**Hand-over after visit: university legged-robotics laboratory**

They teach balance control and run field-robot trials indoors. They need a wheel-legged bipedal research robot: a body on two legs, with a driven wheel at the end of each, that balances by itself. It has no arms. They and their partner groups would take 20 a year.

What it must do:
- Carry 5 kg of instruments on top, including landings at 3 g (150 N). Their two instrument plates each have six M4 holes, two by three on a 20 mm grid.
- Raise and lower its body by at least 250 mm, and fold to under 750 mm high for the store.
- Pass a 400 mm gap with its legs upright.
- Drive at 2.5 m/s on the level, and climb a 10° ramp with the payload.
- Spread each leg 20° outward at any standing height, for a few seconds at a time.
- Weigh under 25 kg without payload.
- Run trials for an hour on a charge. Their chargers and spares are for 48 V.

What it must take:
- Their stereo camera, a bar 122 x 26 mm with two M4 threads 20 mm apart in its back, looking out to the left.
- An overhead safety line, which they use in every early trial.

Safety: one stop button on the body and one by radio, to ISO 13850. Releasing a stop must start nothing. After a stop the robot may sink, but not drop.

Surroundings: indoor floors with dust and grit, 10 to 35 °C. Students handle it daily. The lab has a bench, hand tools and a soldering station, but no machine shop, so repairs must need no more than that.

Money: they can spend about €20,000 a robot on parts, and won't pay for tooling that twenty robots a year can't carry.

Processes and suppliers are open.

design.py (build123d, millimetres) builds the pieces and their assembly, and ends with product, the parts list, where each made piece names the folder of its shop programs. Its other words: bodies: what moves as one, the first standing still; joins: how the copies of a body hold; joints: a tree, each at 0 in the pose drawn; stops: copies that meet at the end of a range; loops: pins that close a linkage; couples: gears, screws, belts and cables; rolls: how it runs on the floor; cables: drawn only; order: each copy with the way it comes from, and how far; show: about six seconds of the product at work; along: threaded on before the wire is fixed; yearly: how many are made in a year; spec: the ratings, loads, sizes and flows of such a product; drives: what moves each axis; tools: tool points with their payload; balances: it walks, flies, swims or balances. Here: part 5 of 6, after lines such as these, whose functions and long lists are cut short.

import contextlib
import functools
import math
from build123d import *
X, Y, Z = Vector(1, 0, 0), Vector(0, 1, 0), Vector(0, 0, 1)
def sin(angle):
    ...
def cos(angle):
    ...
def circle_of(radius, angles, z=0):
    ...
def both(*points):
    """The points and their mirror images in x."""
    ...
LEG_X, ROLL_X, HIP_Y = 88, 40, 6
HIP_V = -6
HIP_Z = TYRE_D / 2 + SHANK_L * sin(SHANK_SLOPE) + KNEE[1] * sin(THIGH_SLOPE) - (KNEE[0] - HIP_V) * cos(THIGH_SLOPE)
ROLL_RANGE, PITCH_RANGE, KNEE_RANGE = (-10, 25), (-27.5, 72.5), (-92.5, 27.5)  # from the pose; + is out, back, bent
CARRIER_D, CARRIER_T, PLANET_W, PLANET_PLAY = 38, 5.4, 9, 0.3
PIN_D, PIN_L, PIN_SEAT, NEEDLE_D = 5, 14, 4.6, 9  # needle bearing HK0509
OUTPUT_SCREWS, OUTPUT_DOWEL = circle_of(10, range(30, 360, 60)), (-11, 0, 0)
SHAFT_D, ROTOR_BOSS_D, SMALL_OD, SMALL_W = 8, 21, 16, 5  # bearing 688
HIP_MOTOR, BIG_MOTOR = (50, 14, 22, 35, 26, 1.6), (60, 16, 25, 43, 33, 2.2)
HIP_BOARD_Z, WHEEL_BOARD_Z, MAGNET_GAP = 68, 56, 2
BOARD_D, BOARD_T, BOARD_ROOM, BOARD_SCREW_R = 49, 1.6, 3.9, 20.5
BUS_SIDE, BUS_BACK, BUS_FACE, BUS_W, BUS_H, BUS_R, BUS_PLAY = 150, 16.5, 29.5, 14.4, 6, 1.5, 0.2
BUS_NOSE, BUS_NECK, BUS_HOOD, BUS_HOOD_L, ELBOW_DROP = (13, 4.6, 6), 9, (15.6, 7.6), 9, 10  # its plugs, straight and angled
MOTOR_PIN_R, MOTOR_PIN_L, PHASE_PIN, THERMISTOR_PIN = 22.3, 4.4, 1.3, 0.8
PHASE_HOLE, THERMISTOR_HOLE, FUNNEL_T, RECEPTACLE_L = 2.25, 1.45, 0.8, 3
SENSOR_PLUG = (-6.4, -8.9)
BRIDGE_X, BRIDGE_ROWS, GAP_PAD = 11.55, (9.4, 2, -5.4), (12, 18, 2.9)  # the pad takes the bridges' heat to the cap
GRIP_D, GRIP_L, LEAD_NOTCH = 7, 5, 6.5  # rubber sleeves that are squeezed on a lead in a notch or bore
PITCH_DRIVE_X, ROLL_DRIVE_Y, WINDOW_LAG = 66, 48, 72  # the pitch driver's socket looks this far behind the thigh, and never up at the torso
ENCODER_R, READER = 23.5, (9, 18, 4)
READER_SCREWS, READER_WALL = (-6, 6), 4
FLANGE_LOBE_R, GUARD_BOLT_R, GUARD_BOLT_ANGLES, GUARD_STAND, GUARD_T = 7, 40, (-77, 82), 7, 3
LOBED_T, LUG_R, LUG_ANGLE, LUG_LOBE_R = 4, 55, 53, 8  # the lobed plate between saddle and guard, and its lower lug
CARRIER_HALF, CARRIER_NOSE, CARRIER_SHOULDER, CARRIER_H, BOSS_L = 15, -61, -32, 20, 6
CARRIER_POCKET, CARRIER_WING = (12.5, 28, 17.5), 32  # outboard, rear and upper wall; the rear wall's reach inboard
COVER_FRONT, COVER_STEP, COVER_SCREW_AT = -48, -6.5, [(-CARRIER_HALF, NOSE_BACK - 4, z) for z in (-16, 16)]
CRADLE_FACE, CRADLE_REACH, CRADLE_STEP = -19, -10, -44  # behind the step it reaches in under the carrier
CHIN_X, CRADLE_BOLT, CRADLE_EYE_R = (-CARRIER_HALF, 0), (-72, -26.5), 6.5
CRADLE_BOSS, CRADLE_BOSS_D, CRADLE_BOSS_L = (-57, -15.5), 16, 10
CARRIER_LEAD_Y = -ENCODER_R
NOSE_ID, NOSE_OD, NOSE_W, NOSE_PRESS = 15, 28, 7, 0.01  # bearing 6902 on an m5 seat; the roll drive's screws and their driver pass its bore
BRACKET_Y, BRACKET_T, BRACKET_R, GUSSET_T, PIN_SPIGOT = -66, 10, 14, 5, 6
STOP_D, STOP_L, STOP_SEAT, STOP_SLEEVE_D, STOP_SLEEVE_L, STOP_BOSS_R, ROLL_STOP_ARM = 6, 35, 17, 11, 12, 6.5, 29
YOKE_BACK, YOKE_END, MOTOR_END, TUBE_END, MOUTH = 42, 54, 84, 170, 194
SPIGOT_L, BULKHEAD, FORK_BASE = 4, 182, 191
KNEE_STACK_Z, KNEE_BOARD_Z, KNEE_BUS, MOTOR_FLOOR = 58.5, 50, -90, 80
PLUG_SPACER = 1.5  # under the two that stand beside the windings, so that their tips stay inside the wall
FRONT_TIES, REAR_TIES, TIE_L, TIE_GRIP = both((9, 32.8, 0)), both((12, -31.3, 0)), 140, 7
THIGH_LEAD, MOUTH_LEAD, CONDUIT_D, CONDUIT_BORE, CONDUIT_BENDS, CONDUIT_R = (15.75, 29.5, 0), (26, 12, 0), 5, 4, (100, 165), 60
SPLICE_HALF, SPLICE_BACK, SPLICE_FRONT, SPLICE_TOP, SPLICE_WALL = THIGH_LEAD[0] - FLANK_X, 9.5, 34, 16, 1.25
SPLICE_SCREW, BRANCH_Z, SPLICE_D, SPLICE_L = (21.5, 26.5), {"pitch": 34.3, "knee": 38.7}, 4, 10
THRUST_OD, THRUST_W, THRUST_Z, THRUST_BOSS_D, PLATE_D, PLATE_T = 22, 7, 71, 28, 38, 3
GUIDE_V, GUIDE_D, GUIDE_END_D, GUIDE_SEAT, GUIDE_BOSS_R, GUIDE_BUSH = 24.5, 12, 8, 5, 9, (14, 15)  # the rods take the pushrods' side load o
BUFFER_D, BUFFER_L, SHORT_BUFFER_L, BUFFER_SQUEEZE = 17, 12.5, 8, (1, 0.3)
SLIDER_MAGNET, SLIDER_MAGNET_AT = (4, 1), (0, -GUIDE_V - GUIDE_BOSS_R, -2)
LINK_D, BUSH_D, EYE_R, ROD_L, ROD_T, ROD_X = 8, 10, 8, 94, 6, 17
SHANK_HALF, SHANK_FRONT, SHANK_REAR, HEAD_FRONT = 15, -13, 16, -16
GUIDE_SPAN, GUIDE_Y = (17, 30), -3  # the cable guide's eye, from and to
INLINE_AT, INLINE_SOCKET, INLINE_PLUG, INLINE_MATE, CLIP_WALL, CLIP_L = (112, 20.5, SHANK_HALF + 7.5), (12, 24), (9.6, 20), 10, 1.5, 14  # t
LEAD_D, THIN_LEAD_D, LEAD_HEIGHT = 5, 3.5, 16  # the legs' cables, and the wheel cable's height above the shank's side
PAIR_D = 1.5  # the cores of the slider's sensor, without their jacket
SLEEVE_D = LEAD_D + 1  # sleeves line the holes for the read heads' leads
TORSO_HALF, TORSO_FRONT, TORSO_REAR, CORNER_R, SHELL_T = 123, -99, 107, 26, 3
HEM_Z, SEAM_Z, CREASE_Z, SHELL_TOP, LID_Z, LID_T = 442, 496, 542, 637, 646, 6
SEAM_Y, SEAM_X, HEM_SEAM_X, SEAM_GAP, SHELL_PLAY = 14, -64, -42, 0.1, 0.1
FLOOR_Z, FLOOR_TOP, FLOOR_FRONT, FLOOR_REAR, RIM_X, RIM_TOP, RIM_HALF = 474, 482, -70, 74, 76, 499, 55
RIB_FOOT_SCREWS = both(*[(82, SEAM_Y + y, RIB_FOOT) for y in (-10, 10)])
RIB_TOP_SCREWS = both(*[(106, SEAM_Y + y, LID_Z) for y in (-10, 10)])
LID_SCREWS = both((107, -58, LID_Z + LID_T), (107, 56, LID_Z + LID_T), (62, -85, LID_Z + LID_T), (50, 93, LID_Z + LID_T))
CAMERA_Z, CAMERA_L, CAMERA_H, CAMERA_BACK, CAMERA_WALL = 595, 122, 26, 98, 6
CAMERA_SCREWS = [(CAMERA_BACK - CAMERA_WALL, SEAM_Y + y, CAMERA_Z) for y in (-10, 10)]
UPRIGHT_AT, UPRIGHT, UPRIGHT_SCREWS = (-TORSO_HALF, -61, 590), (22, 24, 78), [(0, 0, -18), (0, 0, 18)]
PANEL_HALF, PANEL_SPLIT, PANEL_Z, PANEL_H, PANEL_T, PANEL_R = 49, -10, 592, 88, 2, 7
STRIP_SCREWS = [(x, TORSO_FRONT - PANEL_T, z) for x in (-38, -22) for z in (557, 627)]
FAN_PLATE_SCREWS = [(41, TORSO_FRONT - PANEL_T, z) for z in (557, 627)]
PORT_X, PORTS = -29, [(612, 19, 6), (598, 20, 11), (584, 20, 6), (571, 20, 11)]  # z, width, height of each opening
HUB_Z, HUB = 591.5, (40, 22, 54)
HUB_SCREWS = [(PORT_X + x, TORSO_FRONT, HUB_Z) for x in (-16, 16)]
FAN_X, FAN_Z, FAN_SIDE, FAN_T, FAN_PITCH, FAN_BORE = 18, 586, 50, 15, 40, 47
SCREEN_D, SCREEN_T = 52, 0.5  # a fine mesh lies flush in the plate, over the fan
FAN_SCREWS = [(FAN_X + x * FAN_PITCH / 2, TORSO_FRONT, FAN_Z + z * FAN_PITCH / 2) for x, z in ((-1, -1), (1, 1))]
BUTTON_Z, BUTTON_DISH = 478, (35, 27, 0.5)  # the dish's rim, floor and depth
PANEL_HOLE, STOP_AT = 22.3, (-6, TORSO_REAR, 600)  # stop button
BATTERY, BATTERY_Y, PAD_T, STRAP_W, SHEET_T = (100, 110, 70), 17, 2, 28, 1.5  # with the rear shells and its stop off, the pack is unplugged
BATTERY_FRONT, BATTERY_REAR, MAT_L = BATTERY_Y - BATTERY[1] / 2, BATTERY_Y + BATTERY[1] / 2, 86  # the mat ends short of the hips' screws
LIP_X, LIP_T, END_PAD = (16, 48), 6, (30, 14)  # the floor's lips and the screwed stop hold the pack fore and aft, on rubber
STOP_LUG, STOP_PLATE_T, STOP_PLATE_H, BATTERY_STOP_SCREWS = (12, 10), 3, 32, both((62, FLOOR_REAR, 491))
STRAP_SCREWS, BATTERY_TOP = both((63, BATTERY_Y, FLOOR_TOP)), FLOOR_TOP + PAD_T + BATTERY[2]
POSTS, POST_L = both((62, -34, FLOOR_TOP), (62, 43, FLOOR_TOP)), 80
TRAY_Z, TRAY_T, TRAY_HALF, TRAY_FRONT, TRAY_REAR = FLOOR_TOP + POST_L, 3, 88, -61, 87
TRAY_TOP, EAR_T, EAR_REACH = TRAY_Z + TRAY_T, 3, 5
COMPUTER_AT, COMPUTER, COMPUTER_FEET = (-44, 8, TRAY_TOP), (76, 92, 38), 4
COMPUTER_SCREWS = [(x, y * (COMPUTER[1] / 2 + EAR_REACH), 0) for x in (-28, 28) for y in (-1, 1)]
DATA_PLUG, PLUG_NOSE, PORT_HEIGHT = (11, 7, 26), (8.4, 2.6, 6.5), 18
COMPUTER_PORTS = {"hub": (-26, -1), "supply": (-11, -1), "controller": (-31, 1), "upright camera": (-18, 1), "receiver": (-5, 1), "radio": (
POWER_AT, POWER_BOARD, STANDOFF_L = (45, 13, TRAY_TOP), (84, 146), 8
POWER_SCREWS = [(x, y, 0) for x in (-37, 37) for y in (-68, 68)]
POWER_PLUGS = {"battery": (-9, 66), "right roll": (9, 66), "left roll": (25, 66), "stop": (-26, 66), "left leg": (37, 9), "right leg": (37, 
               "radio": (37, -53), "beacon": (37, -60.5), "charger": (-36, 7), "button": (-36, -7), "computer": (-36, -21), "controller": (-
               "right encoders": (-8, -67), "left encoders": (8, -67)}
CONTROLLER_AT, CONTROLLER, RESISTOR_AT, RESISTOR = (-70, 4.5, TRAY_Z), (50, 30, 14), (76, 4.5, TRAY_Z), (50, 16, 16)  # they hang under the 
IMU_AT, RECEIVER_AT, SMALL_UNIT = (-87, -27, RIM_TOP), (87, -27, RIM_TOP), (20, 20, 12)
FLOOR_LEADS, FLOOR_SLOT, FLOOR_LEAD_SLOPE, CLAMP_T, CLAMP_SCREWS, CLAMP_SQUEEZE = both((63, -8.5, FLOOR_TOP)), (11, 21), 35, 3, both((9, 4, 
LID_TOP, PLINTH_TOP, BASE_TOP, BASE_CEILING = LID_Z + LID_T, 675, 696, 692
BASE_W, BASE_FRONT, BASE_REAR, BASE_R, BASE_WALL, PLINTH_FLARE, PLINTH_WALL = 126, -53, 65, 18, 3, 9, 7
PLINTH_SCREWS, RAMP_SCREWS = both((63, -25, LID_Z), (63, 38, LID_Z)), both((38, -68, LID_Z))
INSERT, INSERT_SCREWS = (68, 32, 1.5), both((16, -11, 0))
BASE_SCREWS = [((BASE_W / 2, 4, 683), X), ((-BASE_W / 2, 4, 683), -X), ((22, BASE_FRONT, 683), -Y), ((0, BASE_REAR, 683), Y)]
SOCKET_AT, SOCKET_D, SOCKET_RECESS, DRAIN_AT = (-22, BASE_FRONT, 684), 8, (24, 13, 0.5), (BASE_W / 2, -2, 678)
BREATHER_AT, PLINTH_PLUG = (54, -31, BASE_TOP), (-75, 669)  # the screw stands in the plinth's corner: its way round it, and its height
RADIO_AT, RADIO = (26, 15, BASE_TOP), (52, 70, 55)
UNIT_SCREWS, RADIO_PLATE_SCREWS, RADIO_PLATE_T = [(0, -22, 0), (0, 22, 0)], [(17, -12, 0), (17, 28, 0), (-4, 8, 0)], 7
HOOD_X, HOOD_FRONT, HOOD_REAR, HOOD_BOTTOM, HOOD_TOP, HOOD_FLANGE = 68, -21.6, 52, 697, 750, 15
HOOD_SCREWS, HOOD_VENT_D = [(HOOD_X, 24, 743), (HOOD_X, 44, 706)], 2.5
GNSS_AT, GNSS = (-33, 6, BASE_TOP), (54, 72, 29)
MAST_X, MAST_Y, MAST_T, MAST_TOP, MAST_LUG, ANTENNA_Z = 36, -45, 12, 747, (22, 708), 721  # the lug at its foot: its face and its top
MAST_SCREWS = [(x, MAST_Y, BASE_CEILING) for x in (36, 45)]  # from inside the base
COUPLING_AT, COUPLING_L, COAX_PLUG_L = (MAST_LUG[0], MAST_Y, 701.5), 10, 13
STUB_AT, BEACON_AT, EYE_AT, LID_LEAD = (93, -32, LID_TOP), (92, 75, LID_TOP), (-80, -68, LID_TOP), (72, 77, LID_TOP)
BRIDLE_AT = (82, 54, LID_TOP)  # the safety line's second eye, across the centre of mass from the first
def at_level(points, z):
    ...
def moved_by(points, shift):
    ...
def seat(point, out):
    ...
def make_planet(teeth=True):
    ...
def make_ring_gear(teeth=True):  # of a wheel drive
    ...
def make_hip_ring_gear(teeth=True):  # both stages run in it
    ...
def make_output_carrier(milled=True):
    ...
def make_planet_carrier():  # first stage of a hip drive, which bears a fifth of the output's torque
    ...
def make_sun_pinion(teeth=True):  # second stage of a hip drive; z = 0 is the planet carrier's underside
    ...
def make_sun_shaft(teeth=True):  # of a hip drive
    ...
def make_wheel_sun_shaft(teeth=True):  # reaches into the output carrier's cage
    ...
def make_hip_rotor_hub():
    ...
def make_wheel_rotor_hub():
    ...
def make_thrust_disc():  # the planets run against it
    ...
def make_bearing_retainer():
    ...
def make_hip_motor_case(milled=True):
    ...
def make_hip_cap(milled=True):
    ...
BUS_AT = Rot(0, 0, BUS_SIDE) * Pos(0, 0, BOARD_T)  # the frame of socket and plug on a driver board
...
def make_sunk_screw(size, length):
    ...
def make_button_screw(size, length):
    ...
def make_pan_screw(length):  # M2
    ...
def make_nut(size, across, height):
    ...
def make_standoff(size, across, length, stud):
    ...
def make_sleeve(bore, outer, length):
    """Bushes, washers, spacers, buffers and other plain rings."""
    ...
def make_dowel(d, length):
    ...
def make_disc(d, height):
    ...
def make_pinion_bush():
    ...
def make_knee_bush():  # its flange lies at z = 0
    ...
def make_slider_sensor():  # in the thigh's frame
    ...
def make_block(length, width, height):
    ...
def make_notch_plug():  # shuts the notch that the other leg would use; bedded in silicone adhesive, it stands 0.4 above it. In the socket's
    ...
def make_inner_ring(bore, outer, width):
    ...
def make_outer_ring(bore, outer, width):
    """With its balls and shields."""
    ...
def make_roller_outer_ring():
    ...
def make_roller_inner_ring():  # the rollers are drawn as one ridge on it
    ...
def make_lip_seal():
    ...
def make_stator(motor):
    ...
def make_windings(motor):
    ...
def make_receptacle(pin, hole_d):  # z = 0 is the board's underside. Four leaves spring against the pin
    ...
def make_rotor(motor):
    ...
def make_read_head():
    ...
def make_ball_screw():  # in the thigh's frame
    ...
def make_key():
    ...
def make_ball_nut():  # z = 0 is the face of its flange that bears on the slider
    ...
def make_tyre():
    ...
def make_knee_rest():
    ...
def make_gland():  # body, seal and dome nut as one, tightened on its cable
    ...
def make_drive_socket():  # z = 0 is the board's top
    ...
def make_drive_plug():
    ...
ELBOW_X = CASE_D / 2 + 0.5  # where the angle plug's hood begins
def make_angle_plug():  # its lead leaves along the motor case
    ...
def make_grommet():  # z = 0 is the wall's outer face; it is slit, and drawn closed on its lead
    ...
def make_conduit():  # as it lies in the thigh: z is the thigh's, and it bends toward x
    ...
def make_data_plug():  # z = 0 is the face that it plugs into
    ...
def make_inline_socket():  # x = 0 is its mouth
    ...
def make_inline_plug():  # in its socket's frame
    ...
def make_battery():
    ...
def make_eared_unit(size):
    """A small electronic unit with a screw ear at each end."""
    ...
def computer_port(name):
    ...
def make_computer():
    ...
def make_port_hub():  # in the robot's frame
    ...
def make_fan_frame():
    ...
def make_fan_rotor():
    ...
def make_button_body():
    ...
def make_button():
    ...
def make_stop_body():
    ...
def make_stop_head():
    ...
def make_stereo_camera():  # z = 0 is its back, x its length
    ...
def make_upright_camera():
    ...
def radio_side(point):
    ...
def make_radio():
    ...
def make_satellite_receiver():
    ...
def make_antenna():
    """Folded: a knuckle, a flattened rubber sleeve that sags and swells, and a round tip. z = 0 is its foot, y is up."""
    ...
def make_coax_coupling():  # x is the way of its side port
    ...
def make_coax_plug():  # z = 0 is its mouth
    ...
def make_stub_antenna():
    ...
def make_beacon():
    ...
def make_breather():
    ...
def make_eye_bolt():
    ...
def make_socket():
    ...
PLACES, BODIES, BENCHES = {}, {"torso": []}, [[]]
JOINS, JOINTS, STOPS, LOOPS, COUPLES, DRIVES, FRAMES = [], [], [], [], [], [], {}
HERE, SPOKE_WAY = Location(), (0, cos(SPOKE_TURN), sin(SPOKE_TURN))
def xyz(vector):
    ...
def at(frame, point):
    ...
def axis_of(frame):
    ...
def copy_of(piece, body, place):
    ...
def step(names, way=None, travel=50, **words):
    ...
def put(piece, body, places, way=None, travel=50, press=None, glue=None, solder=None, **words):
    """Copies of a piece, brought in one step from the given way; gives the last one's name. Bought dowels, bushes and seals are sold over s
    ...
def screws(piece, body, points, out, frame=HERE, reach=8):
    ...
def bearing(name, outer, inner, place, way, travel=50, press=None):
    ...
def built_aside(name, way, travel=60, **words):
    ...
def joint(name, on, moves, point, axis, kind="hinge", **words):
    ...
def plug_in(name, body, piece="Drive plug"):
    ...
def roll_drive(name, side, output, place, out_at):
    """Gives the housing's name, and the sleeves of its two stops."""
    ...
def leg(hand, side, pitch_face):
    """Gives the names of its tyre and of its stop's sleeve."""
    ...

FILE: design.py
def hip_and_leg(hand, side):
    body, out = f"{hand} hip", X * side
    carrier_at = FRAMES[body] = Pos(side * ROLL_X, HIP_Y, HIP_Z) * Rot(0, 90 - 90 * side, 0)
    tyre, pitch_sleeve = leg(hand, side, carrier_at * PITCH_FACE)
    with built_aside(f"{hand} carrier", -out, 20):
        carrier = put(f"{hand.title()} hip carrier", body, carrier_at)
        for reader in (carrier_at * ROLL_READER, carrier_at * PITCH_READER):
            put("Short cable sleeve", body, reader * Pos(0, 0, -READER_WALL), axis_of(reader), 10, glue=carrier)
            put("Read head", body, reader, axis_of(reader), 10)
            screws("Pan screw M2x5", body, [(0, v, READER[2] - 1.7) for v in READER_SCREWS], Z, reader)
    screws("Socket screw M4x20", body, at_level(OUTPUT_SCREWS, -9.3), -Z, carrier_at * PITCH_FACE)
    with built_aside(f"{hand} roll drive", Y, 20):
        place = Location(Plane((side * ROLL_X, ROLL_DRIVE_Y, HIP_Z), x_dir=X, z_dir=Y))
        housing, roll_sleeves = roll_drive(f"{hand} roll", side, body, place, carrier_at * ROLL_FACE)
    screws("Socket screw M4x25", body, at_level(OUTPUT_SCREWS, CARRIER_POCKET[1] + HIP_Y - ROLL_DRIVE_Y), -Z, carrier_at * ROLL_FACE, reach=-CARRIER_NOSE + 8)  # through the nose
    put(f"{hand.title()} carrier cover", body, carrier_at, -out, 8)
    screws("Button screw M3x8", body, moved_by(COVER_SCREW_AT, (-3, 0, 0)), -X, carrier_at)
    put(f"{hand.title()} cradle", body, carrier_at, -out, 8)
    screws("Socket screw M4x20", body, [(CRADLE_FACE - CRADLE_BOSS_L, CRADLE_BOSS[0], side * CRADLE_BOSS[1])], -X, carrier_at)
    screws("Socket screw M5x16", body, [(CRADLE_FACE, CRADLE_BOLT[0], side * CRADLE_BOLT[1])], -X, carrier_at)
    with built_aside(f"{hand} bracket", -Y, 20):
        bracket = put(f"{hand.title()} pelvis bracket", "torso", HERE)
        pin_at = seat((side * ROLL_X, BRACKET_Y + BRACKET_T, HIP_Z), Y)
        pin = put("Roll pin", "torso", pin_at, Y, 15)
        screws("Socket screw M4x12", "torso", [(0, 0, -BRACKET_T)], -Z, pin_at)
        inner_ring = bearing("Nose bearing", body, "torso", pin_at * Pos(0, 0, 2.5), Y, 15)[1]
        JOINS.append([inner_ring, pin, "press"])
    for point, host in zip(HIP_DOWELS[side < 0 :: 2], (bracket, housing)):
        put("Dowel 4x12", "torso", Pos(point) * Pos(0, 0, -6), Z, 15, press=host)
    joint(f"{hand} roll", "torso", body, place.position, -Y * side, range=list(ROLL_RANGE))
    joint(f"{hand} pitch", body, f"{hand} thigh", at(carrier_at, PITCH_FACE.position), X, range=list(PITCH_RANGE))
    STOPS.extend({"joint": f"{hand} roll", "at": end, "between": [sleeve, carrier]} for end, sleeve in zip(ROLL_RANGE, roll_sleeves))
    STOPS.extend({"joint": f"{hand} pitch", "at": end, "between": [pitch_sleeve, carrier]} for end in PITCH_RANGE)
    return tyre


def shell_screws(places, piece="Countersunk screw M3x10"):
    for point, out in places:
        screws(piece, "torso", [point], out)


def panel_unit(name, body_piece, moving_piece, place, travel, wall=SHELL_T):
    step([copy_of(body_piece, "torso", place), copy_of(moving_piece, name, place)], axis_of(place), 60)
    put(f"{body_piece.removesuffix(' body')} nut", "torso", place * seat((0, 0, -wall), -Z), -axis_of(place), 50)
    joint(name, "torso", name, place.position, -axis_of(place), "slide", range=[0, travel])


def eared(piece, size, place):
    put(piece, "torso", place, axis_of(place), 30)
    screws("Socket screw M3x6", "torso", at_level(ears(size), EAR_T), Z, place)


def cable_anchor(point, out):
    put("Cable anchor", "torso", seat(point - out * SHELL_T, -out), -out, 15)
    shell_screws([(point, out)], "Countersunk screw M3x8")


BUTTON_AT = seat(*on_front(0, BUTTON_Z)) * Pos(0, 0, -BUTTON_DISH[2])


def battery_bay(floor):
    put("Battery mat", "torso", Pos(0, BATTERY_FRONT + MAT_L / 2, FLOOR_TOP), Z, 15, glue=floor)
    pads = both((sum(LIP_X) / 2, 0, RIM_TOP - END_PAD[1] / 2))
    put("End pad", "torso", [Pos(p) * Pos(0, BATTERY_FRONT, 0) * Rot(90, 0, 0) for p in pads], Y, 15, glue=floor)
    put("Battery", "torso", Pos(0, BATTERY_Y, FLOOR_TOP + PAD_T), Y, 120)
    with built_aside("battery stop", Y, 15):
        stop = put("Battery stop", "torso", HERE)
        put("End pad", "torso", [Pos(p) * Pos(0, FLOOR_REAR, END_PAD[1]) * Rot(90, 0, 0) for p in pads], -Y, 15, glue=stop)
    screws("Button screw M4x12", "torso", moved_by(BATTERY_STOP_SCREWS, (0, STOP_PLATE_T, 0)), Y)
    with built_aside("strap", Z, 90):
        strap = put("Battery strap", "torso", HERE)
        put("Battery pad", "torso", Pos(0, BATTERY_Y, BATTERY_TOP), -Z, 80, glue=strap)
    screws("Button screw M4x8", "torso", moved_by(STRAP_SCREWS, (0, 0, SHEET_T)), Z)


def torso_inside():
    for point in FLOOR_LEADS:
        put("Floor clamp", "torso", Pos(point), Z, 15)
        screws("Button screw M3x8", "torso", at_level(CLAMP_SCREWS, CLAMP_T), Z, Pos(point))
    eared("Inertial sensor", SMALL_UNIT, lengthwise(IMU_AT))
    eared("Stop receiver", SMALL_UNIT, lengthwise(RECEIVER_AT))
    battery_bay("Floor-1")
    with built_aside("left rib", Z, 30):
        put("Side rib", "torso", HERE)
        put("Stereo camera", "torso", Location(Plane((CAMERA_BACK, SEAM_Y, CAMERA_Z), x_dir=Y, z_dir=X)), X, 30)
        screws("Button screw M4x12", "torso", CAMERA_SCREWS, -X)
    put("Side rib", "torso", Pos(0, 2 * SEAM_Y, 0) * Rot(0, 0, 180), Z, 30)
    screws("Socket screw M4x16", "torso", RIB_FOOT_SCREWS, Z)
    put("Post", "torso", [Pos(p) for p in POSTS], Z, 15)
    with built_aside("tray", Z, 100):
        put("Tray", "torso", HERE)
        eared("Motion controller", CONTROLLER, lengthwise(CONTROLLER_AT, -Z))
        eared("Dump resistor", RESISTOR, lengthwise(RESISTOR_AT, -Z))
    screws("Button screw M4x8", "torso", at_level(POSTS, TRAY_TOP), Z)
    computer = put("Computer", "torso", Pos(COMPUTER_AT), Z, 30)
    screws("Socket screw M3x6", "torso", moved_by(at_level(COMPUTER_SCREWS, EAR_T), COMPUTER_AT), Z)
    for port in map(computer_port, COMPUTER_PORTS):
        put("Data plug", "torso", Pos(COMPUTER_AT) * port, axis_of(port), 10, press=computer)
    put("Board standoff", "torso", [Pos(p) for p in moved_by(POWER_SCREWS, POWER_AT)], Z, 15)
    put("Power board", "torso", Pos(POWER_AT) * Pos(0, 0, STANDOFF_L), Z, 30)
    screws("Button screw M3x6", "torso", moved_by(at_level(POWER_SCREWS, STANDOFF_L + BOARD_T), POWER_AT), Z)
    put("Top frame", "torso", HERE, Z, 40)
    screws("Socket screw M4x12", "torso", moved_by(RIB_TOP_SCREWS, (0, 0, -4.2)), Z)


def torso_outside():
    with built_aside("lower front", -Y, 130):
        put("Lower front shell", "torso", HERE)
        panel_unit("power button", "Power button body", "Power button", BUTTON_AT, 3, SHELL_T - BUTTON_DISH[2])
    put("Lower corner shell", "torso", HERE, -Y, 130)
    put("Lower rear shell", "torso", HERE, Y, 100)
    shell_screws(everywhere(RIM_SCREWS) + LUG_SCREWS)
    with built_aside("upper front", -Y, 130):
        put("Upper front shell", "torso", HERE)
        put("Port hub", "torso", HERE, Y, 15)
        screws("Countersunk screw M3x8", "torso", HUB_SCREWS, -Y)
        fan = seat((FAN_X, TORSO_FRONT + SHELL_T + FAN_T, FAN_Z), -Y)
        step([copy_of("Fan frame", "torso", fan), copy_of("Fan rotor", "fan", fan)], Y, 15)
        joint("fan", "torso", "fan", fan.position, Y)
        screws("Countersunk screw M3x22", "torso", FAN_SCREWS, -Y)
        put("Nut M3", "torso", [seat(p, Y) for p in moved_by(FAN_SCREWS, (0, SHELL_T + FAN_T, 0))], Y, 15)
        cable_anchor(*ANCHORS["front"])
        put("Port strip", "torso", HERE, -Y, 10)
        plate = put("Fan plate", "torso", HERE, -Y, 10)
        put("Fan screen", "torso", seat((FAN_X, TORSO_FRONT - PANEL_T + SCREEN_T, FAN_Z), -Y), -Y, 10, glue=plate)  # epoxy round its rim
        screws("Button screw M3x5", "torso", STRIP_SCREWS + FAN_PLATE_SCREWS, -Y)
    with built_aside("upper corner", -Y, 130):
        put("Upper corner shell", "torso", HERE)
        put("Upright camera", "torso", Pos(UPRIGHT_AT), -X, 15)
        screws("Button screw M3x8", "torso", moved_by(moved_by(UPRIGHT_SCREWS, UPRIGHT_AT), (SHELL_T, 0, 0)), X)
    with built_aside("upper rear", Y, 110):
        put("Upper rear shell", "torso", HERE)
        panel_unit("stop button", "Stop button body", "Stop button head", seat(STOP_AT, Y), 5)
        cable_anchor(*ANCHORS["rear"])
    shell_screws(everywhere(FRAME_SCREWS) + everywhere(RIB_SCREWS))
    put("Split grommet", "torso", [seat(*place) for place in REAR_LEADS], REAR_LEADS[0][1], 15, press="Upper rear shell-1")
    for hand in ("left", "right"):
        plug_in(f"{hand} roll", "torso")


def top_module():
    put("Lid", "torso", HERE)
    put("Plinth", "torso", HERE, Z, 15)
    shell_screws([on_plinth_corner(*PLINTH_PLUG)], "Countersunk screw M3x8")
    with built_aside("ramp", -Y, 20):
        put("Ramp", "torso", HERE)
        put("Ramp insert", "torso", INSERT_AT, axis_of(INSERT_AT), 10)
        screws("Pan screw M2x4", "torso", at_level(INSERT_SCREWS, INSERT[2]), Z, INSERT_AT)
    screws("Socket screw M4x12", "torso", PLINTH_SCREWS + RAMP_SCREWS, -Z)
    for piece, point in (("Stub antenna", STUB_AT), ("Beacon", BEACON_AT), ("Eye bolt", EYE_AT), ("Eye bolt", BRIDLE_AT)):
        put(piece, "torso", Pos(point), Z, 15)
    put("Cable gland", "torso", seat((*LID_LEAD[:2], LID_Z), -Z), -Z, 15)
    with built_aside("radio head", Z, 30):
        put("Module base", "torso", HERE)
        put("Breather", "torso", Pos(BREATHER_AT), Z, 15)
        put("Charging socket", "torso", seat(Vector(SOCKET_AT) + Y * SOCKET_RECESS[2], -Y), -Y, 20)
        put("Socket nut", "torso", seat(Vector(SOCKET_AT) + Y * BASE_WALL, Y), Y, 20)
        for piece, point in (("Radio", RADIO_AT), ("Satellite receiver", GNSS_AT)):
            put(piece, "torso", Pos(point), Z, 15)
            screws("Button screw M4x8", "torso", at_level(moved_by(UNIT_SCREWS, point), BASE_CEILING), -Z)
        plate = Pos(RADIO_AT) * Pos(0, 0, RADIO[2])
        put("Radio plate", "torso", plate, Z, 10)
        screws("Socket screw M3x10", "torso", at_level(RADIO_PLATE_SCREWS, RADIO_PLATE_T - 3.2), Z, plate)
        put("Hood spacer", "torso", [seat(Vector(radio_side(p)) + Vector(RADIO_AT), X) for p in HOOD_SCREWS], X, 15)
        put("Vent hood", "torso", HERE, X, 25)
        screws("Button screw M3x20", "torso", HOOD_SCREWS, X)
        coupling_at = Location(Plane(COUPLING_AT, x_dir=Y, z_dir=-X))
        with built_aside("antenna bracket", Z, 10):
            put("Antenna bracket", "torso", HERE)
            coupling = put("Coax coupling", "torso", coupling_at, -X, 12)
        screws("Button screw M3x10", "torso", MAST_SCREWS, -Z)
        put("Coax plug", "torso", coupling_at * Pos(0, 0, COUPLING_L), -X, 10, press=coupling)
        put("Antenna", "torso", Location(Plane((MAST_X, MAST_Y, ANTENNA_Z), x_dir=-Y, z_dir=-X)), -X, 15)
        screws("Socket screw M4x16", "torso", [(50 - 4.2, MAST_Y, ANTENNA_Z)], X)
    shell_screws(BASE_SCREWS, "Countersunk screw M3x8")


put("Floor", "torso", HERE)
TYRES = {}
for hand, side in (("left", 1), ("right", -1)):
    with built_aside(f"{hand} leg", -Z, 40):
        TYRES[hand] = hip_and_leg(hand, side)
    screws("Countersunk screw M5x16", "torso", HIP_SCREWS[side < 0 :: 2], Z)
torso_inside()
torso_outside()
with built_aside("top module", Z, 30):
    top_module()
screws("Countersunk screw M4x12", "torso", LID_SCREWS, Z)


def copies(piece, shape):
    return [place * shape for place in PLACES[piece]]


# ================================================================ cables
def cable(d, *runs, bend=None, finish="black rubber"):
    """runs: (body, corner, corner, ...). Each corner is rounded, to a little over three diameters unless bend says more."""
    corners = [(body, Vector(point)) for body, *points in runs for point in points]
    ways = [b - a for (_, a), (_, b) in zip(corners, corners[1:])]
    halves = [0, *[math.tan(math.radians(a.get_angle(b)) / 2) for a, b in zip(ways, ways[1:])], 0]
    through = [(*corners[0], ways[0])]
    for k, (body, point) in enumerate(corners[1:-1], 1):
        radius = min(bend or 3.4 * d, *[ways[n].length / (halves[n] + halves[n + 1]) for n in (k - 1, k)])
        way, normal, angle = ways[k - 1].normalized(), ways[k - 1].cross(ways[k]), ways[k - 1].get_angle(ways[k])
        if angle > 0.5:
            spoke, steps = way.cross(normal).normalized() * radius, math.ceil(angle / 35)
            centre, turns = point - way * (radius * halves[k]) - spoke, [(Axis((0, 0, 0), normal), angle * n / steps) for n in range(steps + 1)]
            through += [(body, centre + spoke.rotate(*turn), way.rotate(*turn)) for turn in turns]
    through.append((*corners[-1], ways[-1]))
    kept = [this for this, last in zip(through, [None] + through) if not last or (this[1] - last[1]).length > 0.3]
    return {"d": d, "finish": finish, "through": [[body, xyz(point), xyz(way.normalized())] for body, point, way in kept]}


def plug(name, height=None):
    """Where a cable leaves its plug on the power board, or a point straight above."""
    x, y = POWER_PLUGS[name]
    return (POWER_AT[0] + x, POWER_AT[1] + y, height or TRAY_TOP + STANDOFF_L + BOARD_T + 6)


def leg_cables(hand, side):
    thigh, shank, hip = f"{hand} thigh", f"{hand} shank", f"{hand} hip"

    def world(*points):
        return [(side * x, y, z) for x, y, z in points]

    def on_thigh(*points):  # x outboard
        return [at(FRAMES[thigh], p) for p in world(*points)]

    def on_shank(*points):  # z outboard
        return [at(FRAMES[shank], (x, y, side * z)) for x, y, z in points]

    def round_hip(x, radius, angle):  # the angle runs from the rear over the top
        return (side * x, HIP_Y + radius * cos(angle), HIP_Z + radius * sin(angle))

    def round_case(x, radius, lag):  # the angle runs from the thigh to its rear
        return (x, HIP_V - radius * sin(lag), radius * cos(lag))

    def on_hip(*points):
        return [at(FRAMES[hip], p) for p in points]

    def to_plug(drive, *reaches, across=0):
        """Corners behind a driver's straight plug, and its end."""
        return [at(FRAMES[f"{hand} {drive} board"] * BUS_AT, (BUS_FACE + BUS_NECK + BUS_HOOD_L + reach, across, BUS_H / 2)) for reach in (*reaches, 0)]

    def sensor_notch(radius):
        return on_thigh(circle_of(radius, [SENSOR_NOTCH], YOKE_END - LEAD_NOTCH / 2)[0])[0]

    (lead_x, lead_y, _), (inline_x, inline_y, inline_z), guide_z = THIGH_LEAD, INLINE_AT, SHANK_HALF + LEAD_HEIGHT
    clamp, (grommet, outward) = Pos(FLOOR_LEADS[side < 0]) * FLOOR_LEAD, REAR_LEADS[side < 0]
    above, below = at(clamp, Z * -21), at(clamp, Z * 14)
    down = {1: [plug("left leg", 604), (88.5, 5, 604), (89, -17, 605), (96, -18, 580), (94, -18, 540), (above.X, above.Y, 520)],
            -1: [plug("right leg", 613), (91, -34, 613), (95, -34, 575), (94, -34, 552), (76, -58, 540), (-80, -58, 536), (-80, -22, 536), (above.X, above.Y, 514)]}[side]
    across = {1: [plug("left roll", 604), (44, 96, 604), (ROLL_X, 96, 566)], -1: [plug("right roll", 612), (11, 94, 612), (11, 94, 578), (-ROLL_X, 94, 570)]}[side]
    slack = [round_hip(68, 53, 50), round_hip(LEG_X + lead_x + 1, 43, 54)]  # this loop gives the 45 mm that the pitch axis winds on
    turn = [*[round_hip(LEG_X + lead_x, lead_y - HIP_V, a) for a in (88, 110)], *on_thigh((lead_x, lead_y, 0), (lead_x, lead_y, BRANCH_Z["pitch"] - SPLICE_D / 2))]
    elbow = round_case(PITCH_DRIVE_X - LEG_X + HIP_BOARD_Z + BOARD_T - ELBOW_DROP, ELBOW_X + BUS_HOOD_L / 2, WINDOW_LAG)
    knee_plug, splice_end = to_plug("knee", 13), SPLICE_FRONT - SPLICE_WALL - SPLICE_L
    conduit = on_thigh((lead_x, lead_y, BRANCH_Z["knee"] + SPLICE_D / 2), (lead_x, lead_y, CONDUIT_BENDS[0]), (*MOUTH_LEAD[:2], CONDUIT_BENDS[1]), (*MOUTH_LEAD[:2], FORK_BASE))
    socket_end = inline_x + INLINE_SOCKET[1]
    sensor_angle, plug_angle = BUS_SIDE + side * (KNEE_BUS - SENSOR_NOTCH + 360), 100 + side * 180
    sensor_way = [*circle_of(BOARD_D / 2 + 1.5, range(sensor_angle + side * 8, plug_angle - side * 22, side * 15), 0.7), circle_of(BOARD_D / 2 + 2, [plug_angle], 3.6)[0], (*SENSOR_PLUG, 4.4)]
    return [
        cable(LEAD_D, ("torso", plug(f"{hand} leg"), *down, above, below, below + Y * 22), (hip, *slack), (thigh, *turn)),
        cable(THIN_LEAD_D, (thigh, *on_thigh((lead_x, splice_end, BRANCH_Z["pitch"]), round_case(lead_x, 35.1, 12), round_case(lead_x + 1, 35.5, 38), (lead_x + 4, *elbow[1:]), elbow))),
        cable(THIN_LEAD_D, (thigh, *on_thigh((lead_x, splice_end, BRANCH_Z["knee"]), (lead_x, 0, BRANCH_Z["knee"]), (24, -30, BRANCH_Z["knee"]), (24, -60.5, 41)), *knee_plug)),
        cable(LEAD_D, (thigh, sensor_notch(BIG_MOTOR[0] / 2), sensor_notch(50), *on_thigh((-30, -52, 88), BOOT_TIP + BOOT_WAY * 18, BOOT_ROOT)), bend=16),
        cable(PAIR_D, (thigh, sensor_notch(BIG_MOTOR[0] / 2), *[at(FRAMES[f"{hand} knee board"], p) for p in sensor_way]), finish="white plastic"),
        # From the band's mouth to the guide the wheel's lead is 88 long, bowed outboard; the straight leg needs 76
        cable(THIN_LEAD_D, (thigh, *conduit, *on_thigh((*MOUTH_LEAD[:2], 201), (38, 28, 224))),
              (shank, *on_shank((-15, GUIDE_Y, guide_z + 6), (GUIDE_SPAN[0] - 3, GUIDE_Y, guide_z), (GUIDE_SPAN[0] + 2, GUIDE_Y, guide_z), (74, GUIDE_Y, guide_z), (94, inline_y, inline_z), (inline_x + INLINE_MATE - INLINE_PLUG[1], inline_y, inline_z))),
              bend=CONDUIT_R),
        cable(LEAD_D, (shank, *on_shank((socket_end, inline_y + 2.2, inline_z), (socket_end + 10, inline_y + 2.2, inline_z), (172, 46, 18), (206, 72, 6)), *to_plug("wheel", 24, across=3 * side)), bend=40),
        cable(THIN_LEAD_D, (shank, *on_shank((socket_end, inline_y - 2.6, inline_z), (socket_end + 10, inline_y - 2.6, inline_z), (162, 25, 22), (188, 25, 20), (210, 62, 3)), *to_plug("wheel", 16, across=-3.5 * side)),
              bend=40),
        cable(LEAD_D, ("torso", plug(f"{hand} roll"), *across, grommet - outward * 22, grommet + outward * ((to_plug("roll")[0].Y - grommet.Y) / outward.Y), *to_plug("roll"))),
        cable(2.5, (hip, *on_hip(PITCH_READER.position - Z * 0.8), *world((8, HIP_Y + CARRIER_LEAD_Y, HIP_Z), (6, -24, 395), (4, -38, 403))),
              ("torso", *world((4, -38, 440), (4, -44, 500), (4, -70, 530), (4, -70, 600)), plug(f"{hand} encoders", 600), plug(f"{hand} encoders"))),
        cable(1.5, (hip, *on_hip(ROLL_READER.position, (-ENCODER_R, CARRIER_POCKET[1] - 8, 0), (-4, CARRIER_POCKET[1] - 8, 0), (0, CARRIER_LEAD_Y, 1.3), PITCH_READER.position + Z * 1.3))),
    ]


def lead(d, *corners, **words):
    return cable(d, ("torso", *corners), **words)


def from_plug(name, height, *corners, d=2.5, **words):
    return lead(d, plug(name), plug(name, height), *corners, **words)

def to_computer(name, height=None, reach=11):
    """A lead's last corners: from a height, if one is given, to behind its plug, and into it."""
    behind, end = (at(Pos(COMPUTER_AT) * computer_port(name), Z * (DATA_PLUG[2] + by)) for by in (reach, 0))
    return [Vector(behind.X, behind.Y, height), behind, end] if height else [behind, end]


BUTTON_TABS, UNIT_TOP = at(BUTTON_AT, (5.5, 0, -36)), RIM_TOP + SMALL_UNIT[2]
CONTROLLER_SIDE, CONTROLLER_MID = CONTROLLER_AT[0] - CONTROLLER[1] / 2, TRAY_Z - CONTROLLER[2] / 2
COAX_END = Vector(COUPLING_AT) - X * (COUPLING_L + COAX_PLUG_L)

# Rails. 48 V 30 A, 40 A for a second: battery and main fuse feed the eight drivers through two relays in series, each rated to break 54.6 V DC at that current.
#   Stop button and radio stop have a contact in each relay's coil, and the precharge round the first relay is fed through the same contacts, so either stop cuts the drives twice; the computer stays on.
#   A stop also drops a self-holding relay in the coils' return. Releasing the mushroom starts nothing: the radio's reset key must pull that relay in again, and can do so only while the controller has the first relay off.
#   The motion controller reads that relay, arms the other two in turn, charges the drivers' capacitors first, and reads the voltage behind each contact, so that it finds a welded one.
#   At rest the second relay lays 0.47 ohm across the drivers: the motors brake, and the robot sinks onto its buffers.
#   From 57.5 V down to 55.9 V a chopper burns what the pack won't take in the dump resistor, 700 W, behind a 10 A fuse. After 0.4 s of that (280 J), over 13 W in the mean, or with the resistor
#   unplugged, a timer drops the self-holding relay, and so takes the pack off it, even if the chopper's transistor has shorted. The controller reads the resistor's voltage too.
#   Each leg has a 15 A fuse, each roll drive 10 A. The charging socket lies behind a fuse and a diode, so that it is dead from outside.
#   12 V 5 A (converter, behind the power button and a damper): computer 2.1 A, radio 0.5 A, relay coils 0.4 A, fan, beacon, stop receiver.
#   5 V 2 A (converter): motion controller, inertial sensor, four read heads. The computer's USB feeds cameras, hub and satellite receiver.
# Drives. Each motor, its thermistor and its rotor encoder belong to their own driver board: 48 V, 6 A and 18 A peak in the phases, 12 A peak from the bus. There are no holding brakes.
#   The 5 mm cable holds two 16 AWG cores in thin-wall ETFE and a 28 AWG CAN pair in the gaps between them; it bears 15 A, and the 22 A of a leg's three peaks for seconds. The 3.5 mm one has 18 AWG cores, for one drive.
#   Each leg has one loom, made on the bench and plugged at all four ends: from the power board through the floor clamp to the splice box, and from there to the pitch driver, to the knee driver, and through
#   the thigh's tube to the inline plug, whose contacts are crimped on once it is threaded. From the inline socket supply and CAN go to the wheel driver's plug in a lead each. A roll drive has a lead of its own.
#   The slider's sensor is read by the knee driver; the hip's two read heads, in a chain, join the leg's CAN bus at the power board, which the motion controller masters.
#   All drivers are alike: the sensor plug serves only at the knees. Each bus is terminated on the power board.
CABLES = [
    *leg_cables("left", 1),
    *leg_cables("right", -1),
    *[lead(3.5, *[Vector(point) + X * x for point in (plug("battery"), plug("battery", 600), (22, 98, 600), (22, 98, 542), (22, BATTERY_REAR, 540))], finish=finish)
      for x, finish in ((-3.6, "black rubber"), (3.6, "red rubber"))],
    from_plug("computer", 616, *to_computer("supply", 616), d=3),
    from_plug("fan", 609, (FAN_X + 13, -68, 609), (FAN_X + 13, TORSO_FRONT + SHELL_T + FAN_T, 609), d=2),
    from_plug("button", 612, (12, -70, 612), (12, -70, 520), (10, -44, 510), BUTTON_TABS + Vector(0, 8, 1.4), BUTTON_TABS, d=2),
    from_plug("stop", STOP_AT[2], (STOP_AT[0] + 10, 66, STOP_AT[2])),
    from_plug("radio stop", 596, (93, -42, 596), (93, -42, 540), (87, -32, 524), (87, -32, UNIT_TOP), d=2),
    *[lead(2.5, *[Vector(point) + Y * y for point in (plug("dump resistor"), plug("dump resistor", 598), (92, -25, 598), (92, -25, 554), (RESISTOR_AT[0] + RESISTOR[1] / 2, -14, 554))], finish=finish)
      for y, finish in ((-2.5, "black rubber"), (2.5, "red rubber"))],
    from_plug("controller", 621, (-97, -20, 621), (-97, -20, CONTROLLER_MID), (CONTROLLER_SIDE, -14, CONTROLLER_MID), d=3),
    lead(2.5, (*IMU_AT[:2], UNIT_TOP), (*IMU_AT[:2], 528), (-72, -10, 536), (-72, -10, TRAY_Z - CONTROLLER[2])),
    lead(3, (-79, CONTROLLER_AT[1] + CONTROLLER[0] / 2, 552), *to_computer("controller", 552, 12)),
    lead(3, (PORT_X - HUB[0] / 2, TORSO_FRONT + SHELL_T + HUB[1] / 2, TRAY_TOP + PORT_HEIGHT), *to_computer("hub", reach=21)),
    lead(3, (CAMERA_BACK, 60, CAMERA_Z), (84, 60, CAMERA_Z), (84, 60, 618), *to_computer("stereo camera", 618)),
    lead(3, UPRIGHT_AT, (-100, UPRIGHT_AT[1], UPRIGHT_AT[2]), (-87, -30, 613), (-87, 60, 613), *to_computer("upright camera", 613)),
    lead(3, GNSS_AT, (*GNSS_AT[:2], 634), *to_computer("receiver", 626)),
    lead(3, RADIO_AT, (*RADIO_AT[:2], 636), *to_computer("radio", 624)),
    from_plug("radio", 611, (*LID_LEAD[:2], 611), (*LID_LEAD[:2], 688), (48, 76, 702), (42, RADIO_AT[1] + RADIO[1] / 2, 702), d=5),
    from_plug("beacon", 618, (*BEACON_AT[:2], 622), (*BEACON_AT[:2], LID_Z), d=2),
    from_plug("charger", 640, (-22, -20, 660), (-22, -20, SOCKET_AT[2]), (-22, BASE_FRONT + 12.5, SOCKET_AT[2]), d=3),
    lead(1.5, (*STUB_AT[:2], LID_Z), (*STUB_AT[:2], 630), (95, -54, 610), (95, -54, 540), (87, -22, 524), (87, -22, UNIT_TOP)),
    lead(2.5, (COUPLING_AT[0] - COUPLING_L / 2, RADIO_AT[1] - RADIO[1] / 2, COUPLING_AT[2]), Vector(COUPLING_AT) + (-COUPLING_L / 2, 9, 0)),
    lead(2.5, COAX_END, COAX_END - X * 11, (-8, MAST_Y - 16, 706), (2, MAST_Y - 17, ANTENNA_Z + 2), (4, MAST_Y - 6, ANTENNA_Z + 19), (MAST_X - 26.5, MAST_Y, ANTENNA_Z + 16)),
]


if __name__ == "__main__":
    assembly = Compound(children=[
        *copies("Upper front shell", make_upper_front_shell()),  # Upper front shell
        *copies("Upper corner shell", make_upper_corner_shell()),  # Upper corner shell
        *copies("Upper rear shell", make_upper_rear_shell()),  # Upper rear shell
        *copies("Lower front shell", make_lower_front_shell()),  # Lower front shell
        *copies("Lower corner shell", make_lower_corner_shell()),  # Lower corner shell
        *copies("Lower rear shell", make_lower_rear_shell()),  # Lower rear shell
        *copies("Floor", make_floor()),  # Floor
        *copies("Floor clamp", make_floor_clamp()),  # Floor clamp
        *copies("Side rib", make_side_rib()),  # Side rib
        *copies("Top frame", make_top_frame()),  # Top frame
        *copies("Lid", make_lid()),  # Lid
        *copies("Port strip", make_port_strip()),  # Port strip
        *copies("Fan plate", make_fan_plate()),  # Fan plate
        *copies("Battery strap", make_battery_strap()),  # Battery strap
        *copies("Battery stop", make_battery_stop()),  # Battery stop
        *copies("Tray", make_tray()),  # Tray
        *copies("Power board", make_power_board()),  # Power board
        *copies("Driver board", make_driver_board()),  # Driver board
        *copies("Plinth", make_plinth()),  # Plinth
        *copies("Ramp", make_ramp()),  # Ramp
        *copies("Ramp insert", make_ramp_insert()),  # Ramp insert
        *copies("Module base", make_module_base()),  # Module base
        *copies("Radio plate", make_radio_plate()),  # Radio plate
        *copies("Vent hood", make_vent_hood()),  # Vent hood
        *copies("Antenna bracket", make_antenna_bracket()),  # Antenna bracket
        *copies("Left pelvis bracket", make_left_pelvis_bracket()),  # Left pelvis bracket
        *copies("Right pelvis bracket", make_right_pelvis_bracket()),  # Right pelvis bracket
        *copies("Roll housing", make_roll_housing()),  # Roll housing
        *copies("Roll cover", make_roll_cover()),  # Roll cover
        *copies("Roll pin", make_roll_pin()),  # Roll pin
        *copies("Left hip carrier", make_left_hip_carrier()),  # Left hip carrier
        *copies("Right hip carrier", make_right_hip_carrier()),  # Right hip carrier
        *copies("Left cradle", make_left_cradle()),  # Left cradle
        *copies("Right cradle", make_right_cradle()),  # Right cradle
        *copies("Left carrier cover", make_left_carrier_cover()),  # Left carrier cover
        *copies("Right carrier cover", make_right_carrier_cover()),  # Right carrier cover
        *copies("Hip motor case", make_hip_motor_case()),  # Hip motor case
        *copies("Hip cap", make_hip_cap()),  # Hip cap
        *copies("Hip rotor hub", make_hip_rotor_hub()),  # Hip rotor hub
        *copies("Bearing retainer", make_bearing_retainer()),  # Bearing retainer
        *copies("Output carrier", make_output_carrier()),  # Output carrier
        *copies("Planet carrier", make_planet_carrier()),  # Planet carrier
        *copies("Ring gear", make_ring_gear()),  # Ring gear
        *copies("Hip ring gear", make_hip_ring_gear()),  # Hip ring gear
        *copies("Planet", make_planet()),  # Planet
        *copies("Sun pinion", make_sun_pinion()),  # Sun pinion
        *copies("Sun shaft", make_sun_shaft()),  # Sun shaft
        *copies("Wheel sun shaft", make_wheel_sun_shaft()),  # Wheel sun shaft
        *copies("Thrust disc", make_thrust_disc()),  # Thrust disc
        *copies("Left thigh yoke", make_left_thigh_yoke()),  # Left thigh yoke
        *copies("Right thigh yoke", make_right_thigh_yoke()),  # Right thigh yoke
        *copies("Knee motor case", make_knee_motor_case()),  # Knee motor case
        *copies("Thigh tube", make_thigh_tube()),  # Thigh tube
        *copies("Thigh band", make_thigh_band()),  # Thigh band
        *copies("Knee fork", make_knee_fork()),  # Knee fork
        *copies("Left knee cheek", make_left_knee_cheek()),  # Left knee cheek
        *copies("Right knee cheek", make_right_knee_cheek()),  # Right knee cheek
        *copies("Splice box", make_splice_box()),  # Splice box
        *copies("Knee rotor hub", make_knee_rotor_hub()),  # Knee rotor hub
        *copies("Thrust plate", make_thrust_plate()),  # Thrust plate
        *copies("Guide rod", make_guide_rod()),  # Guide rod
        *copies("Slider", make_slider()),  # Slider
        *copies("Pushrod", make_pushrod()),  # Pushrod
        *copies("Rocker", make_rocker()),  # Rocker
        *copies("Left rocker plate", make_left_rocker_plate()),  # Left rocker plate
        *copies("Right rocker plate", make_right_rocker_plate()),  # Right rocker plate
        *copies("Coupler", make_coupler()),  # Coupler
        *copies("Link pin", make_link_pin()),  # Link pin
        *copies("Knee shaft", make_knee_shaft()),  # Knee shaft
        *copies("Pin cap", make_pin_cap()),  # Pin cap
        *copies("Pivot pin", make_pivot_pin()),  # Pivot pin
        *copies("Left sensor boot", make_left_sensor_boot()),  # Left sensor boot
        *copies("Right sensor boot", make_right_sensor_boot()),  # Right sensor boot
        *copies("Shank", make_shank()),  # Shank
        *copies("Wheel mount", make_wheel_mount()),  # Wheel mount
        *copies("Left rest bracket", make_left_rest_bracket()),  # Left rest bracket
        *copies("Right rest bracket", make_right_rest_bracket()),  # Right rest bracket
        *copies("Rest arm", make_rest_arm()),  # Rest arm
        *copies("Left cable guide", make_left_cable_guide()),  # Left cable guide
        *copies("Right cable guide", make_right_cable_guide()),  # Right cable guide
        *copies("Left cable clip", make_left_cable_clip()),  # Left cable clip
        *copies("Right cable clip", make_right_cable_clip()),  # Right cable clip
        *copies("Wheel housing", make_wheel_housing()),  # Wheel housing
        *copies("Wheel cover", make_wheel_cover()),  # Wheel cover
        *copies("Wheel rotor hub", make_wheel_rotor_hub()),  # Wheel rotor hub
        *copies("Wheel flange", make_wheel_flange()),  # Wheel flange
        *copies("Wheel guard", make_wheel_guard()),  # Wheel guard
        *copies("Lobed plate", make_lobed_plate()),  # Lobed plate
        *copies("Rim", make_rim()),  # Rim
        *copies("Small motor stator", make_stator(HIP_MOTOR)),  # Small motor stator
        *copies("Small motor windings", make_windings(HIP_MOTOR)),  # Small motor windings
        *copies("Small motor rotor", make_rotor(HIP_MOTOR)),  # Small motor rotor
        *copies("Large motor stator", make_stator(BIG_MOTOR)),  # Large motor stator
        *copies("Large motor windings", make_windings(BIG_MOTOR)),  # Large motor windings
        *copies("Large motor rotor", make_rotor(BIG_MOTOR)),  # Large motor rotor
        *copies("Output bearing outer ring", make_roller_outer_ring()),  # Output bearing outer ring
        *copies("Output bearing inner ring", make_roller_inner_ring()),  # Output bearing inner ring
        *copies("Small bearing outer ring", make_outer_ring(SHAFT_D, SMALL_OD, SMALL_W)),  # Small bearing outer ring
        *copies("Small bearing inner ring", make_inner_ring(SHAFT_D, SMALL_OD, SMALL_W)),  # Small bearing inner ring
        *copies("Nose bearing outer ring", make_outer_ring(NOSE_ID, NOSE_OD, NOSE_W)),  # Nose bearing outer ring
        *copies("Nose bearing inner ring", make_inner_ring(NOSE_ID, NOSE_OD, NOSE_W)),  # Nose bearing inner ring
        *copies("Screw bearing outer ring", make_outer_ring(SHAFT_D, THRUST_OD, THRUST_W)),  # Screw bearing outer ring
        *copies("Screw bearing inner ring", make_inner_ring(SHAFT_D, THRUST_OD, THRUST_W)),  # Screw bearing inner ring
        *copies("Knee bush", make_knee_bush()),  # Knee bush
        *copies("Needle bearing", make_sleeve(PIN_D + 0.02, NEEDLE_D + 0.02, PLANET_W)),  # Needle bearing
        *copies("Planet pin", make_dowel(PIN_D, PIN_L)),  # Planet pin
        *copies("Pinion bush", make_pinion_bush()),  # Pinion bush
        *copies("Lip seal", make_lip_seal()),  # Lip seal
        *copies("Encoder ring", make_sleeve(2 * ENCODER_R - 4, 2 * ENCODER_R + 4, 1)),  # Encoder ring
        *copies("Read head", make_read_head()),  # Read head
        *copies("Rotor magnet", make_disc(6, 3)),  # Rotor magnet
        *copies("Gap pad", make_block(*GAP_PAD)),  # Gap pad
        *copies("Slider magnet", make_disc(*SLIDER_MAGNET)),  # Slider magnet
        *copies("Ball screw", make_ball_screw()),  # Ball screw
        *copies("Ball nut", make_ball_nut()),  # Ball nut
        *copies("Key", make_key()),  # Key
        *copies("Lock nut", make_nut(8, 13, 4)),  # Lock nut
        *copies("Guide bush", make_sleeve(GUIDE_D + 0.02, *GUIDE_BUSH)),  # Guide bush
        *copies("Link bush 6", make_sleeve(LINK_D + 0.03, BUSH_D, ROD_T)),  # Link bush 6
        *copies("Link bush 12", make_sleeve(LINK_D + 0.03, BUSH_D, 12)),  # Link bush 12
        *copies("Buffer", make_sleeve(GUIDE_D + 0.2, BUFFER_D, BUFFER_L)),  # Buffer
        *copies("Short buffer", make_sleeve(GUIDE_D + 0.2, BUFFER_D, SHORT_BUFFER_L)),  # Short buffer
        *copies("Stop pin", make_dowel(STOP_D, STOP_L)),  # Stop pin
        *copies("Stop sleeve", make_sleeve(STOP_D + 0.04, STOP_SLEEVE_D, STOP_SLEEVE_L)),  # Stop sleeve
        *copies("Slider sensor", make_slider_sensor()),  # Slider sensor
        *copies("Tyre", make_tyre()),  # Tyre
        *copies("Hub washer", make_sleeve(8.4, 20, 2)),  # Hub washer
        *copies("Large washer M5", make_sleeve(5.3, 15, 1.2)),  # Large washer M5
        *copies("Guard spacer", make_sleeve(5.3, 8, GUARD_STAND - LOBED_T)),  # Guard spacer
        *copies("Small spacer", make_sleeve(3.2, 6, GUARD_STAND - LOBED_T)),  # Small spacer
        *copies("Knee rest", make_knee_rest()),  # Knee rest
        *copies("Peg", make_peg()),  # Peg
        *copies("Cable gland", make_gland()),  # Cable gland
        *copies("Split grommet", make_grommet()),  # Split grommet
        *copies("Drive socket", make_drive_socket()),  # Drive socket
        *copies("Drive plug", make_drive_plug()),  # Drive plug
        *copies("Angle plug", make_angle_plug()),  # Angle plug
        *copies("Phase receptacle", make_receptacle(PHASE_PIN, PHASE_HOLE)),  # Phase receptacle
        *copies("Thermistor receptacle", make_receptacle(THERMISTOR_PIN, THERMISTOR_HOLE)),  # Thermistor receptacle
        *copies("Lead grip", make_sleeve(LEAD_D, GRIP_D, GRIP_L)),  # Lead grip
        *copies("Thin lead grip", make_sleeve(THIN_LEAD_D, GRIP_D, GRIP_L)),  # Thin lead grip
        *copies("Notch plug", make_notch_plug()),  # Notch plug
        *copies("Battery", make_battery()),  # Battery
        *copies("Battery mat", make_block(BATTERY[0] - 8, MAT_L, PAD_T)),  # Battery mat
        *copies("Conduit", make_conduit()),  # Conduit
        *copies("Splice", make_dowel(SPLICE_D, SPLICE_L)),  # Splice
        *copies("Short cable sleeve", make_sleeve(LEAD_D + 0.2, SLEEVE_D, READER_WALL)),  # Short cable sleeve
        *copies("Inline socket", make_inline_socket()),  # Inline socket
        *copies("Inline plug", make_inline_plug()),  # Inline plug
        *copies("Battery pad", make_block(BATTERY[0] - 10, STRAP_W, PAD_T)),  # Battery pad
        *copies("End pad", make_block(*END_PAD, PAD_T)),  # End pad
        *copies("Post", make_standoff(4, 7, POST_L, 6)),  # Post
        *copies("Board standoff", make_standoff(3, 5.5, STANDOFF_L, 5)),  # Board standoff
        *copies("Cable anchor", make_standoff(3, 5.5, 10, 0)),  # Cable anchor
        *copies("Computer", make_computer()),  # Computer
        *copies("Data plug", make_data_plug()),  # Data plug
        *copies("Motion controller", make_eared_unit(CONTROLLER)),  # Motion controller
        *copies("Dump resistor", make_eared_unit(RESISTOR)),  # Dump resistor
        *copies("Inertial sensor", make_eared_unit(SMALL_UNIT)),  # Inertial sensor
        *copies("Stop receiver", make_eared_unit(SMALL_UNIT)),  # Stop receiver
        *copies("Port hub", make_port_hub()),  # Port hub
        *copies("Fan frame", make_fan_frame()),  # Fan frame
        *copies("Fan rotor", make_fan_rotor()),  # Fan rotor
        *copies("Fan screen", make_disc(SCREEN_D, SCREEN_T)),  # Fan screen
        *copies("Power button body", make_button_body()),  # Power button body
        *copies("Power button", make_button()),  # Power button
        *copies("Power button nut", make_nut(22, 25, 3)),  # Power button nut
        *copies("Stop button body", make_stop_body()),  # Stop button body
        *copies("Stop button head", make_stop_head()),  # Stop button head
        *copies("Stop button nut", make_nut(22, 26, 6)),  # Stop button nut
        *copies("Stereo camera", make_stereo_camera()),  # Stereo camera
        *copies("Upright camera", make_upright_camera()),  # Upright camera
        *copies("Radio", make_radio()),  # Radio
        *copies("Satellite receiver", make_satellite_receiver()),  # Satellite receiver
        *copies("Antenna", make_antenna()),  # Antenna
        *copies("Coax coupling", make_coax_coupling()),  # Coax coupling
        *copies("Coax plug", make_coax_plug()),  # Coax plug
        *copies("Stub antenna", make_stub_antenna()),  # Stub antenna
        *copies("Beacon", make_beacon()),  # Beacon
        *copies("Breather", make_breather()),  # Breather
        *copies("Eye bolt", make_eye_bolt()),  # Eye bolt
        *copies("Charging socket", make_socket()),  # Charging socket
        *copies("Socket nut", make_nut(SOCKET_D, 11, 2)),  # Socket nut
        *copies("Hood spacer", make_sleeve(3.2, 6, HOOD_X - SHEET_T - RADIO_AT[0] - RADIO[0] / 2)),  # Hood spacer
        *copies("Tie screw M4x140", make_socket_screw(4, TIE_L)),  # Tie screw M4x140
        *copies("Nut M3", make_nut(3, 5.5, 2.4)),  # Nut M3
        *copies("Nut M6", make_nut(6, 10, 5.2)),  # Nut M6
        *copies("Washer M4", make_sleeve(4.3, 9, 0.8)),  # Washer M4
        *copies("Washer M5", make_sleeve(5.3, 10, 1)),  # Washer M5
        *copies("Washer M6", make_sleeve(6.4, 12, 1.6)),  # Washer M6
        *copies("Plug spacer", make_sleeve(3.2, 7, PLUG_SPACER)),  # Plug spacer
        *copies("Button screw M3x4", make_button_screw(3, 4)),  # Button screw M3x4
        *copies("Button screw M3x5", make_button_screw(3, 5)),  # Button screw M3x5
        *copies("Button screw M3x6", make_button_screw(3, 6)),  # Button screw M3x6
        *copies("Button screw M3x8", make_button_screw(3, 8)),  # Button screw M3x8
        *copies("Button screw M3x10", make_button_screw(3, 10)),  # Button screw M3x10
        *copies("Button screw M3x16", make_button_screw(3, 16)),  # Button screw M3x16
        *copies("Button screw M3x20", make_button_screw(3, 20)),  # Button screw M3x20
        *copies("Button screw M4x4", make_button_screw(4, 4)),  # Button screw M4x4
        *copies("Button screw M4x8", make_button_screw(4, 8)),  # Button screw M4x8
        *copies("Button screw M4x12", make_button_screw(4, 12)),  # Button screw M4x12
        *copies("Button screw M4x22", make_button_screw(4, 22)),  # Button screw M4x22
        *copies("Button screw M4x25", make_button_screw(4, 25)),  # Button screw M4x25
        *copies("Button screw M5x10", make_button_screw(5, 10)),  # Button screw M5x10
        *copies("Button screw M5x20", make_button_screw(5, 20)),  # Button screw M5x20
        *copies("Button screw M8x16", make_button_screw(8, 16)),  # Button screw M8x16
        *copies("Countersunk screw M3x8", make_sunk_screw(3, 8)),  # Countersunk screw M3x8
        *copies("Countersunk screw M3x10", make_sunk_screw(3, 10)),  # Countersunk screw M3x10
        *copies("Countersunk screw M3x16", make_sunk_screw(3, 16)),  # Countersunk screw M3x16
        *copies("Countersunk screw M3x22", make_sunk_screw(3, 22)),  # Countersunk screw M3x22
        *copies("Countersunk screw M4x12", make_sunk_screw(4, 12)),  # Countersunk screw M4x12
        *copies("Countersunk screw M5x8", make_sunk_screw(5, 8)),  # Countersunk screw M5x8
        *copies("Countersunk screw M5x16", make_sunk_screw(5, 16)),  # Countersunk screw M5x16
        *copies("Pan screw M2x4", make_pan_screw(4)),  # Pan screw M2x4
        *copies("Pan screw M2x5", make_pan_screw(5)),  # Pan screw M2x5
        *copies("Socket screw M2.5x10", make_socket_screw(2.5, 10)),  # Socket screw M2.5x10
        *copies("Socket screw M2.5x45", make_socket_screw(2.5, 45)),  # Socket screw M2.5x45
        *copies("Socket screw M3x6", make_socket_screw(3, 6)),  # Socket screw M3x6
        *copies("Socket screw M3x10", make_socket_screw(3, 10)),  # Socket screw M3x10
        *copies("Socket screw M4x10", make_socket_screw(4, 10)),  # Socket screw M4x10
        *copies("Socket screw M4x12", make_socket_screw(4, 12)),  # Socket screw M4x12
        *copies("Socket screw M4x16", make_socket_screw(4, 16)),  # Socket screw M4x16
        *copies("Socket screw M4x20", make_socket_screw(4, 20)),  # Socket screw M4x20
        *copies("Socket screw M4x25", make_socket_screw(4, 25)),  # Socket screw M4x25
        *copies("Socket screw M5x16", make_socket_screw(5, 16)),  # Socket screw M5x16
        *copies("Socket screw M5x25", make_socket_screw(5, 25)),  # Socket screw M5x25
        *copies("Socket screw M6x45", make_socket_screw(6, 45)),  # Socket screw M6x45
        *copies("Dowel 2x8", make_dowel(2, 8)),  # Dowel 2x8
        *copies("Dowel 3x8", make_dowel(3, 8)),  # Dowel 3x8
        *copies("Dowel 4x12", make_dowel(4, 12)),  # Dowel 4x12
        *copies("Dowel 6x30", make_dowel(6, 30)),  # Dowel 6x30
    ])


AL_6061, AL_7075, AL_SHEET = "aluminium 6061-T6", "aluminium 7075-T6", "aluminium 5052-H32"
TOUGH_STEEL, GEAR_STEEL = "alloy steel 42CrMo4", "case-hardening steel 16MnCr5"
SMALL_MOTOR, LARGE_MOTOR = "frameless torque motor 50 x 14, bore 26, 0.42 N m, with thermistor and plug pins", "frameless torque motor 60 x 16, bore 33, 0.75 N m, with thermistor and plug pins"
CROSSED_ROLLER, BALL_SCREW = "crossed roller bearing 30 x 55 x 10, split outer ring, 8.36 kN", "ball screw and nut 12 x 5, thread 92 long, 6.4 kN"
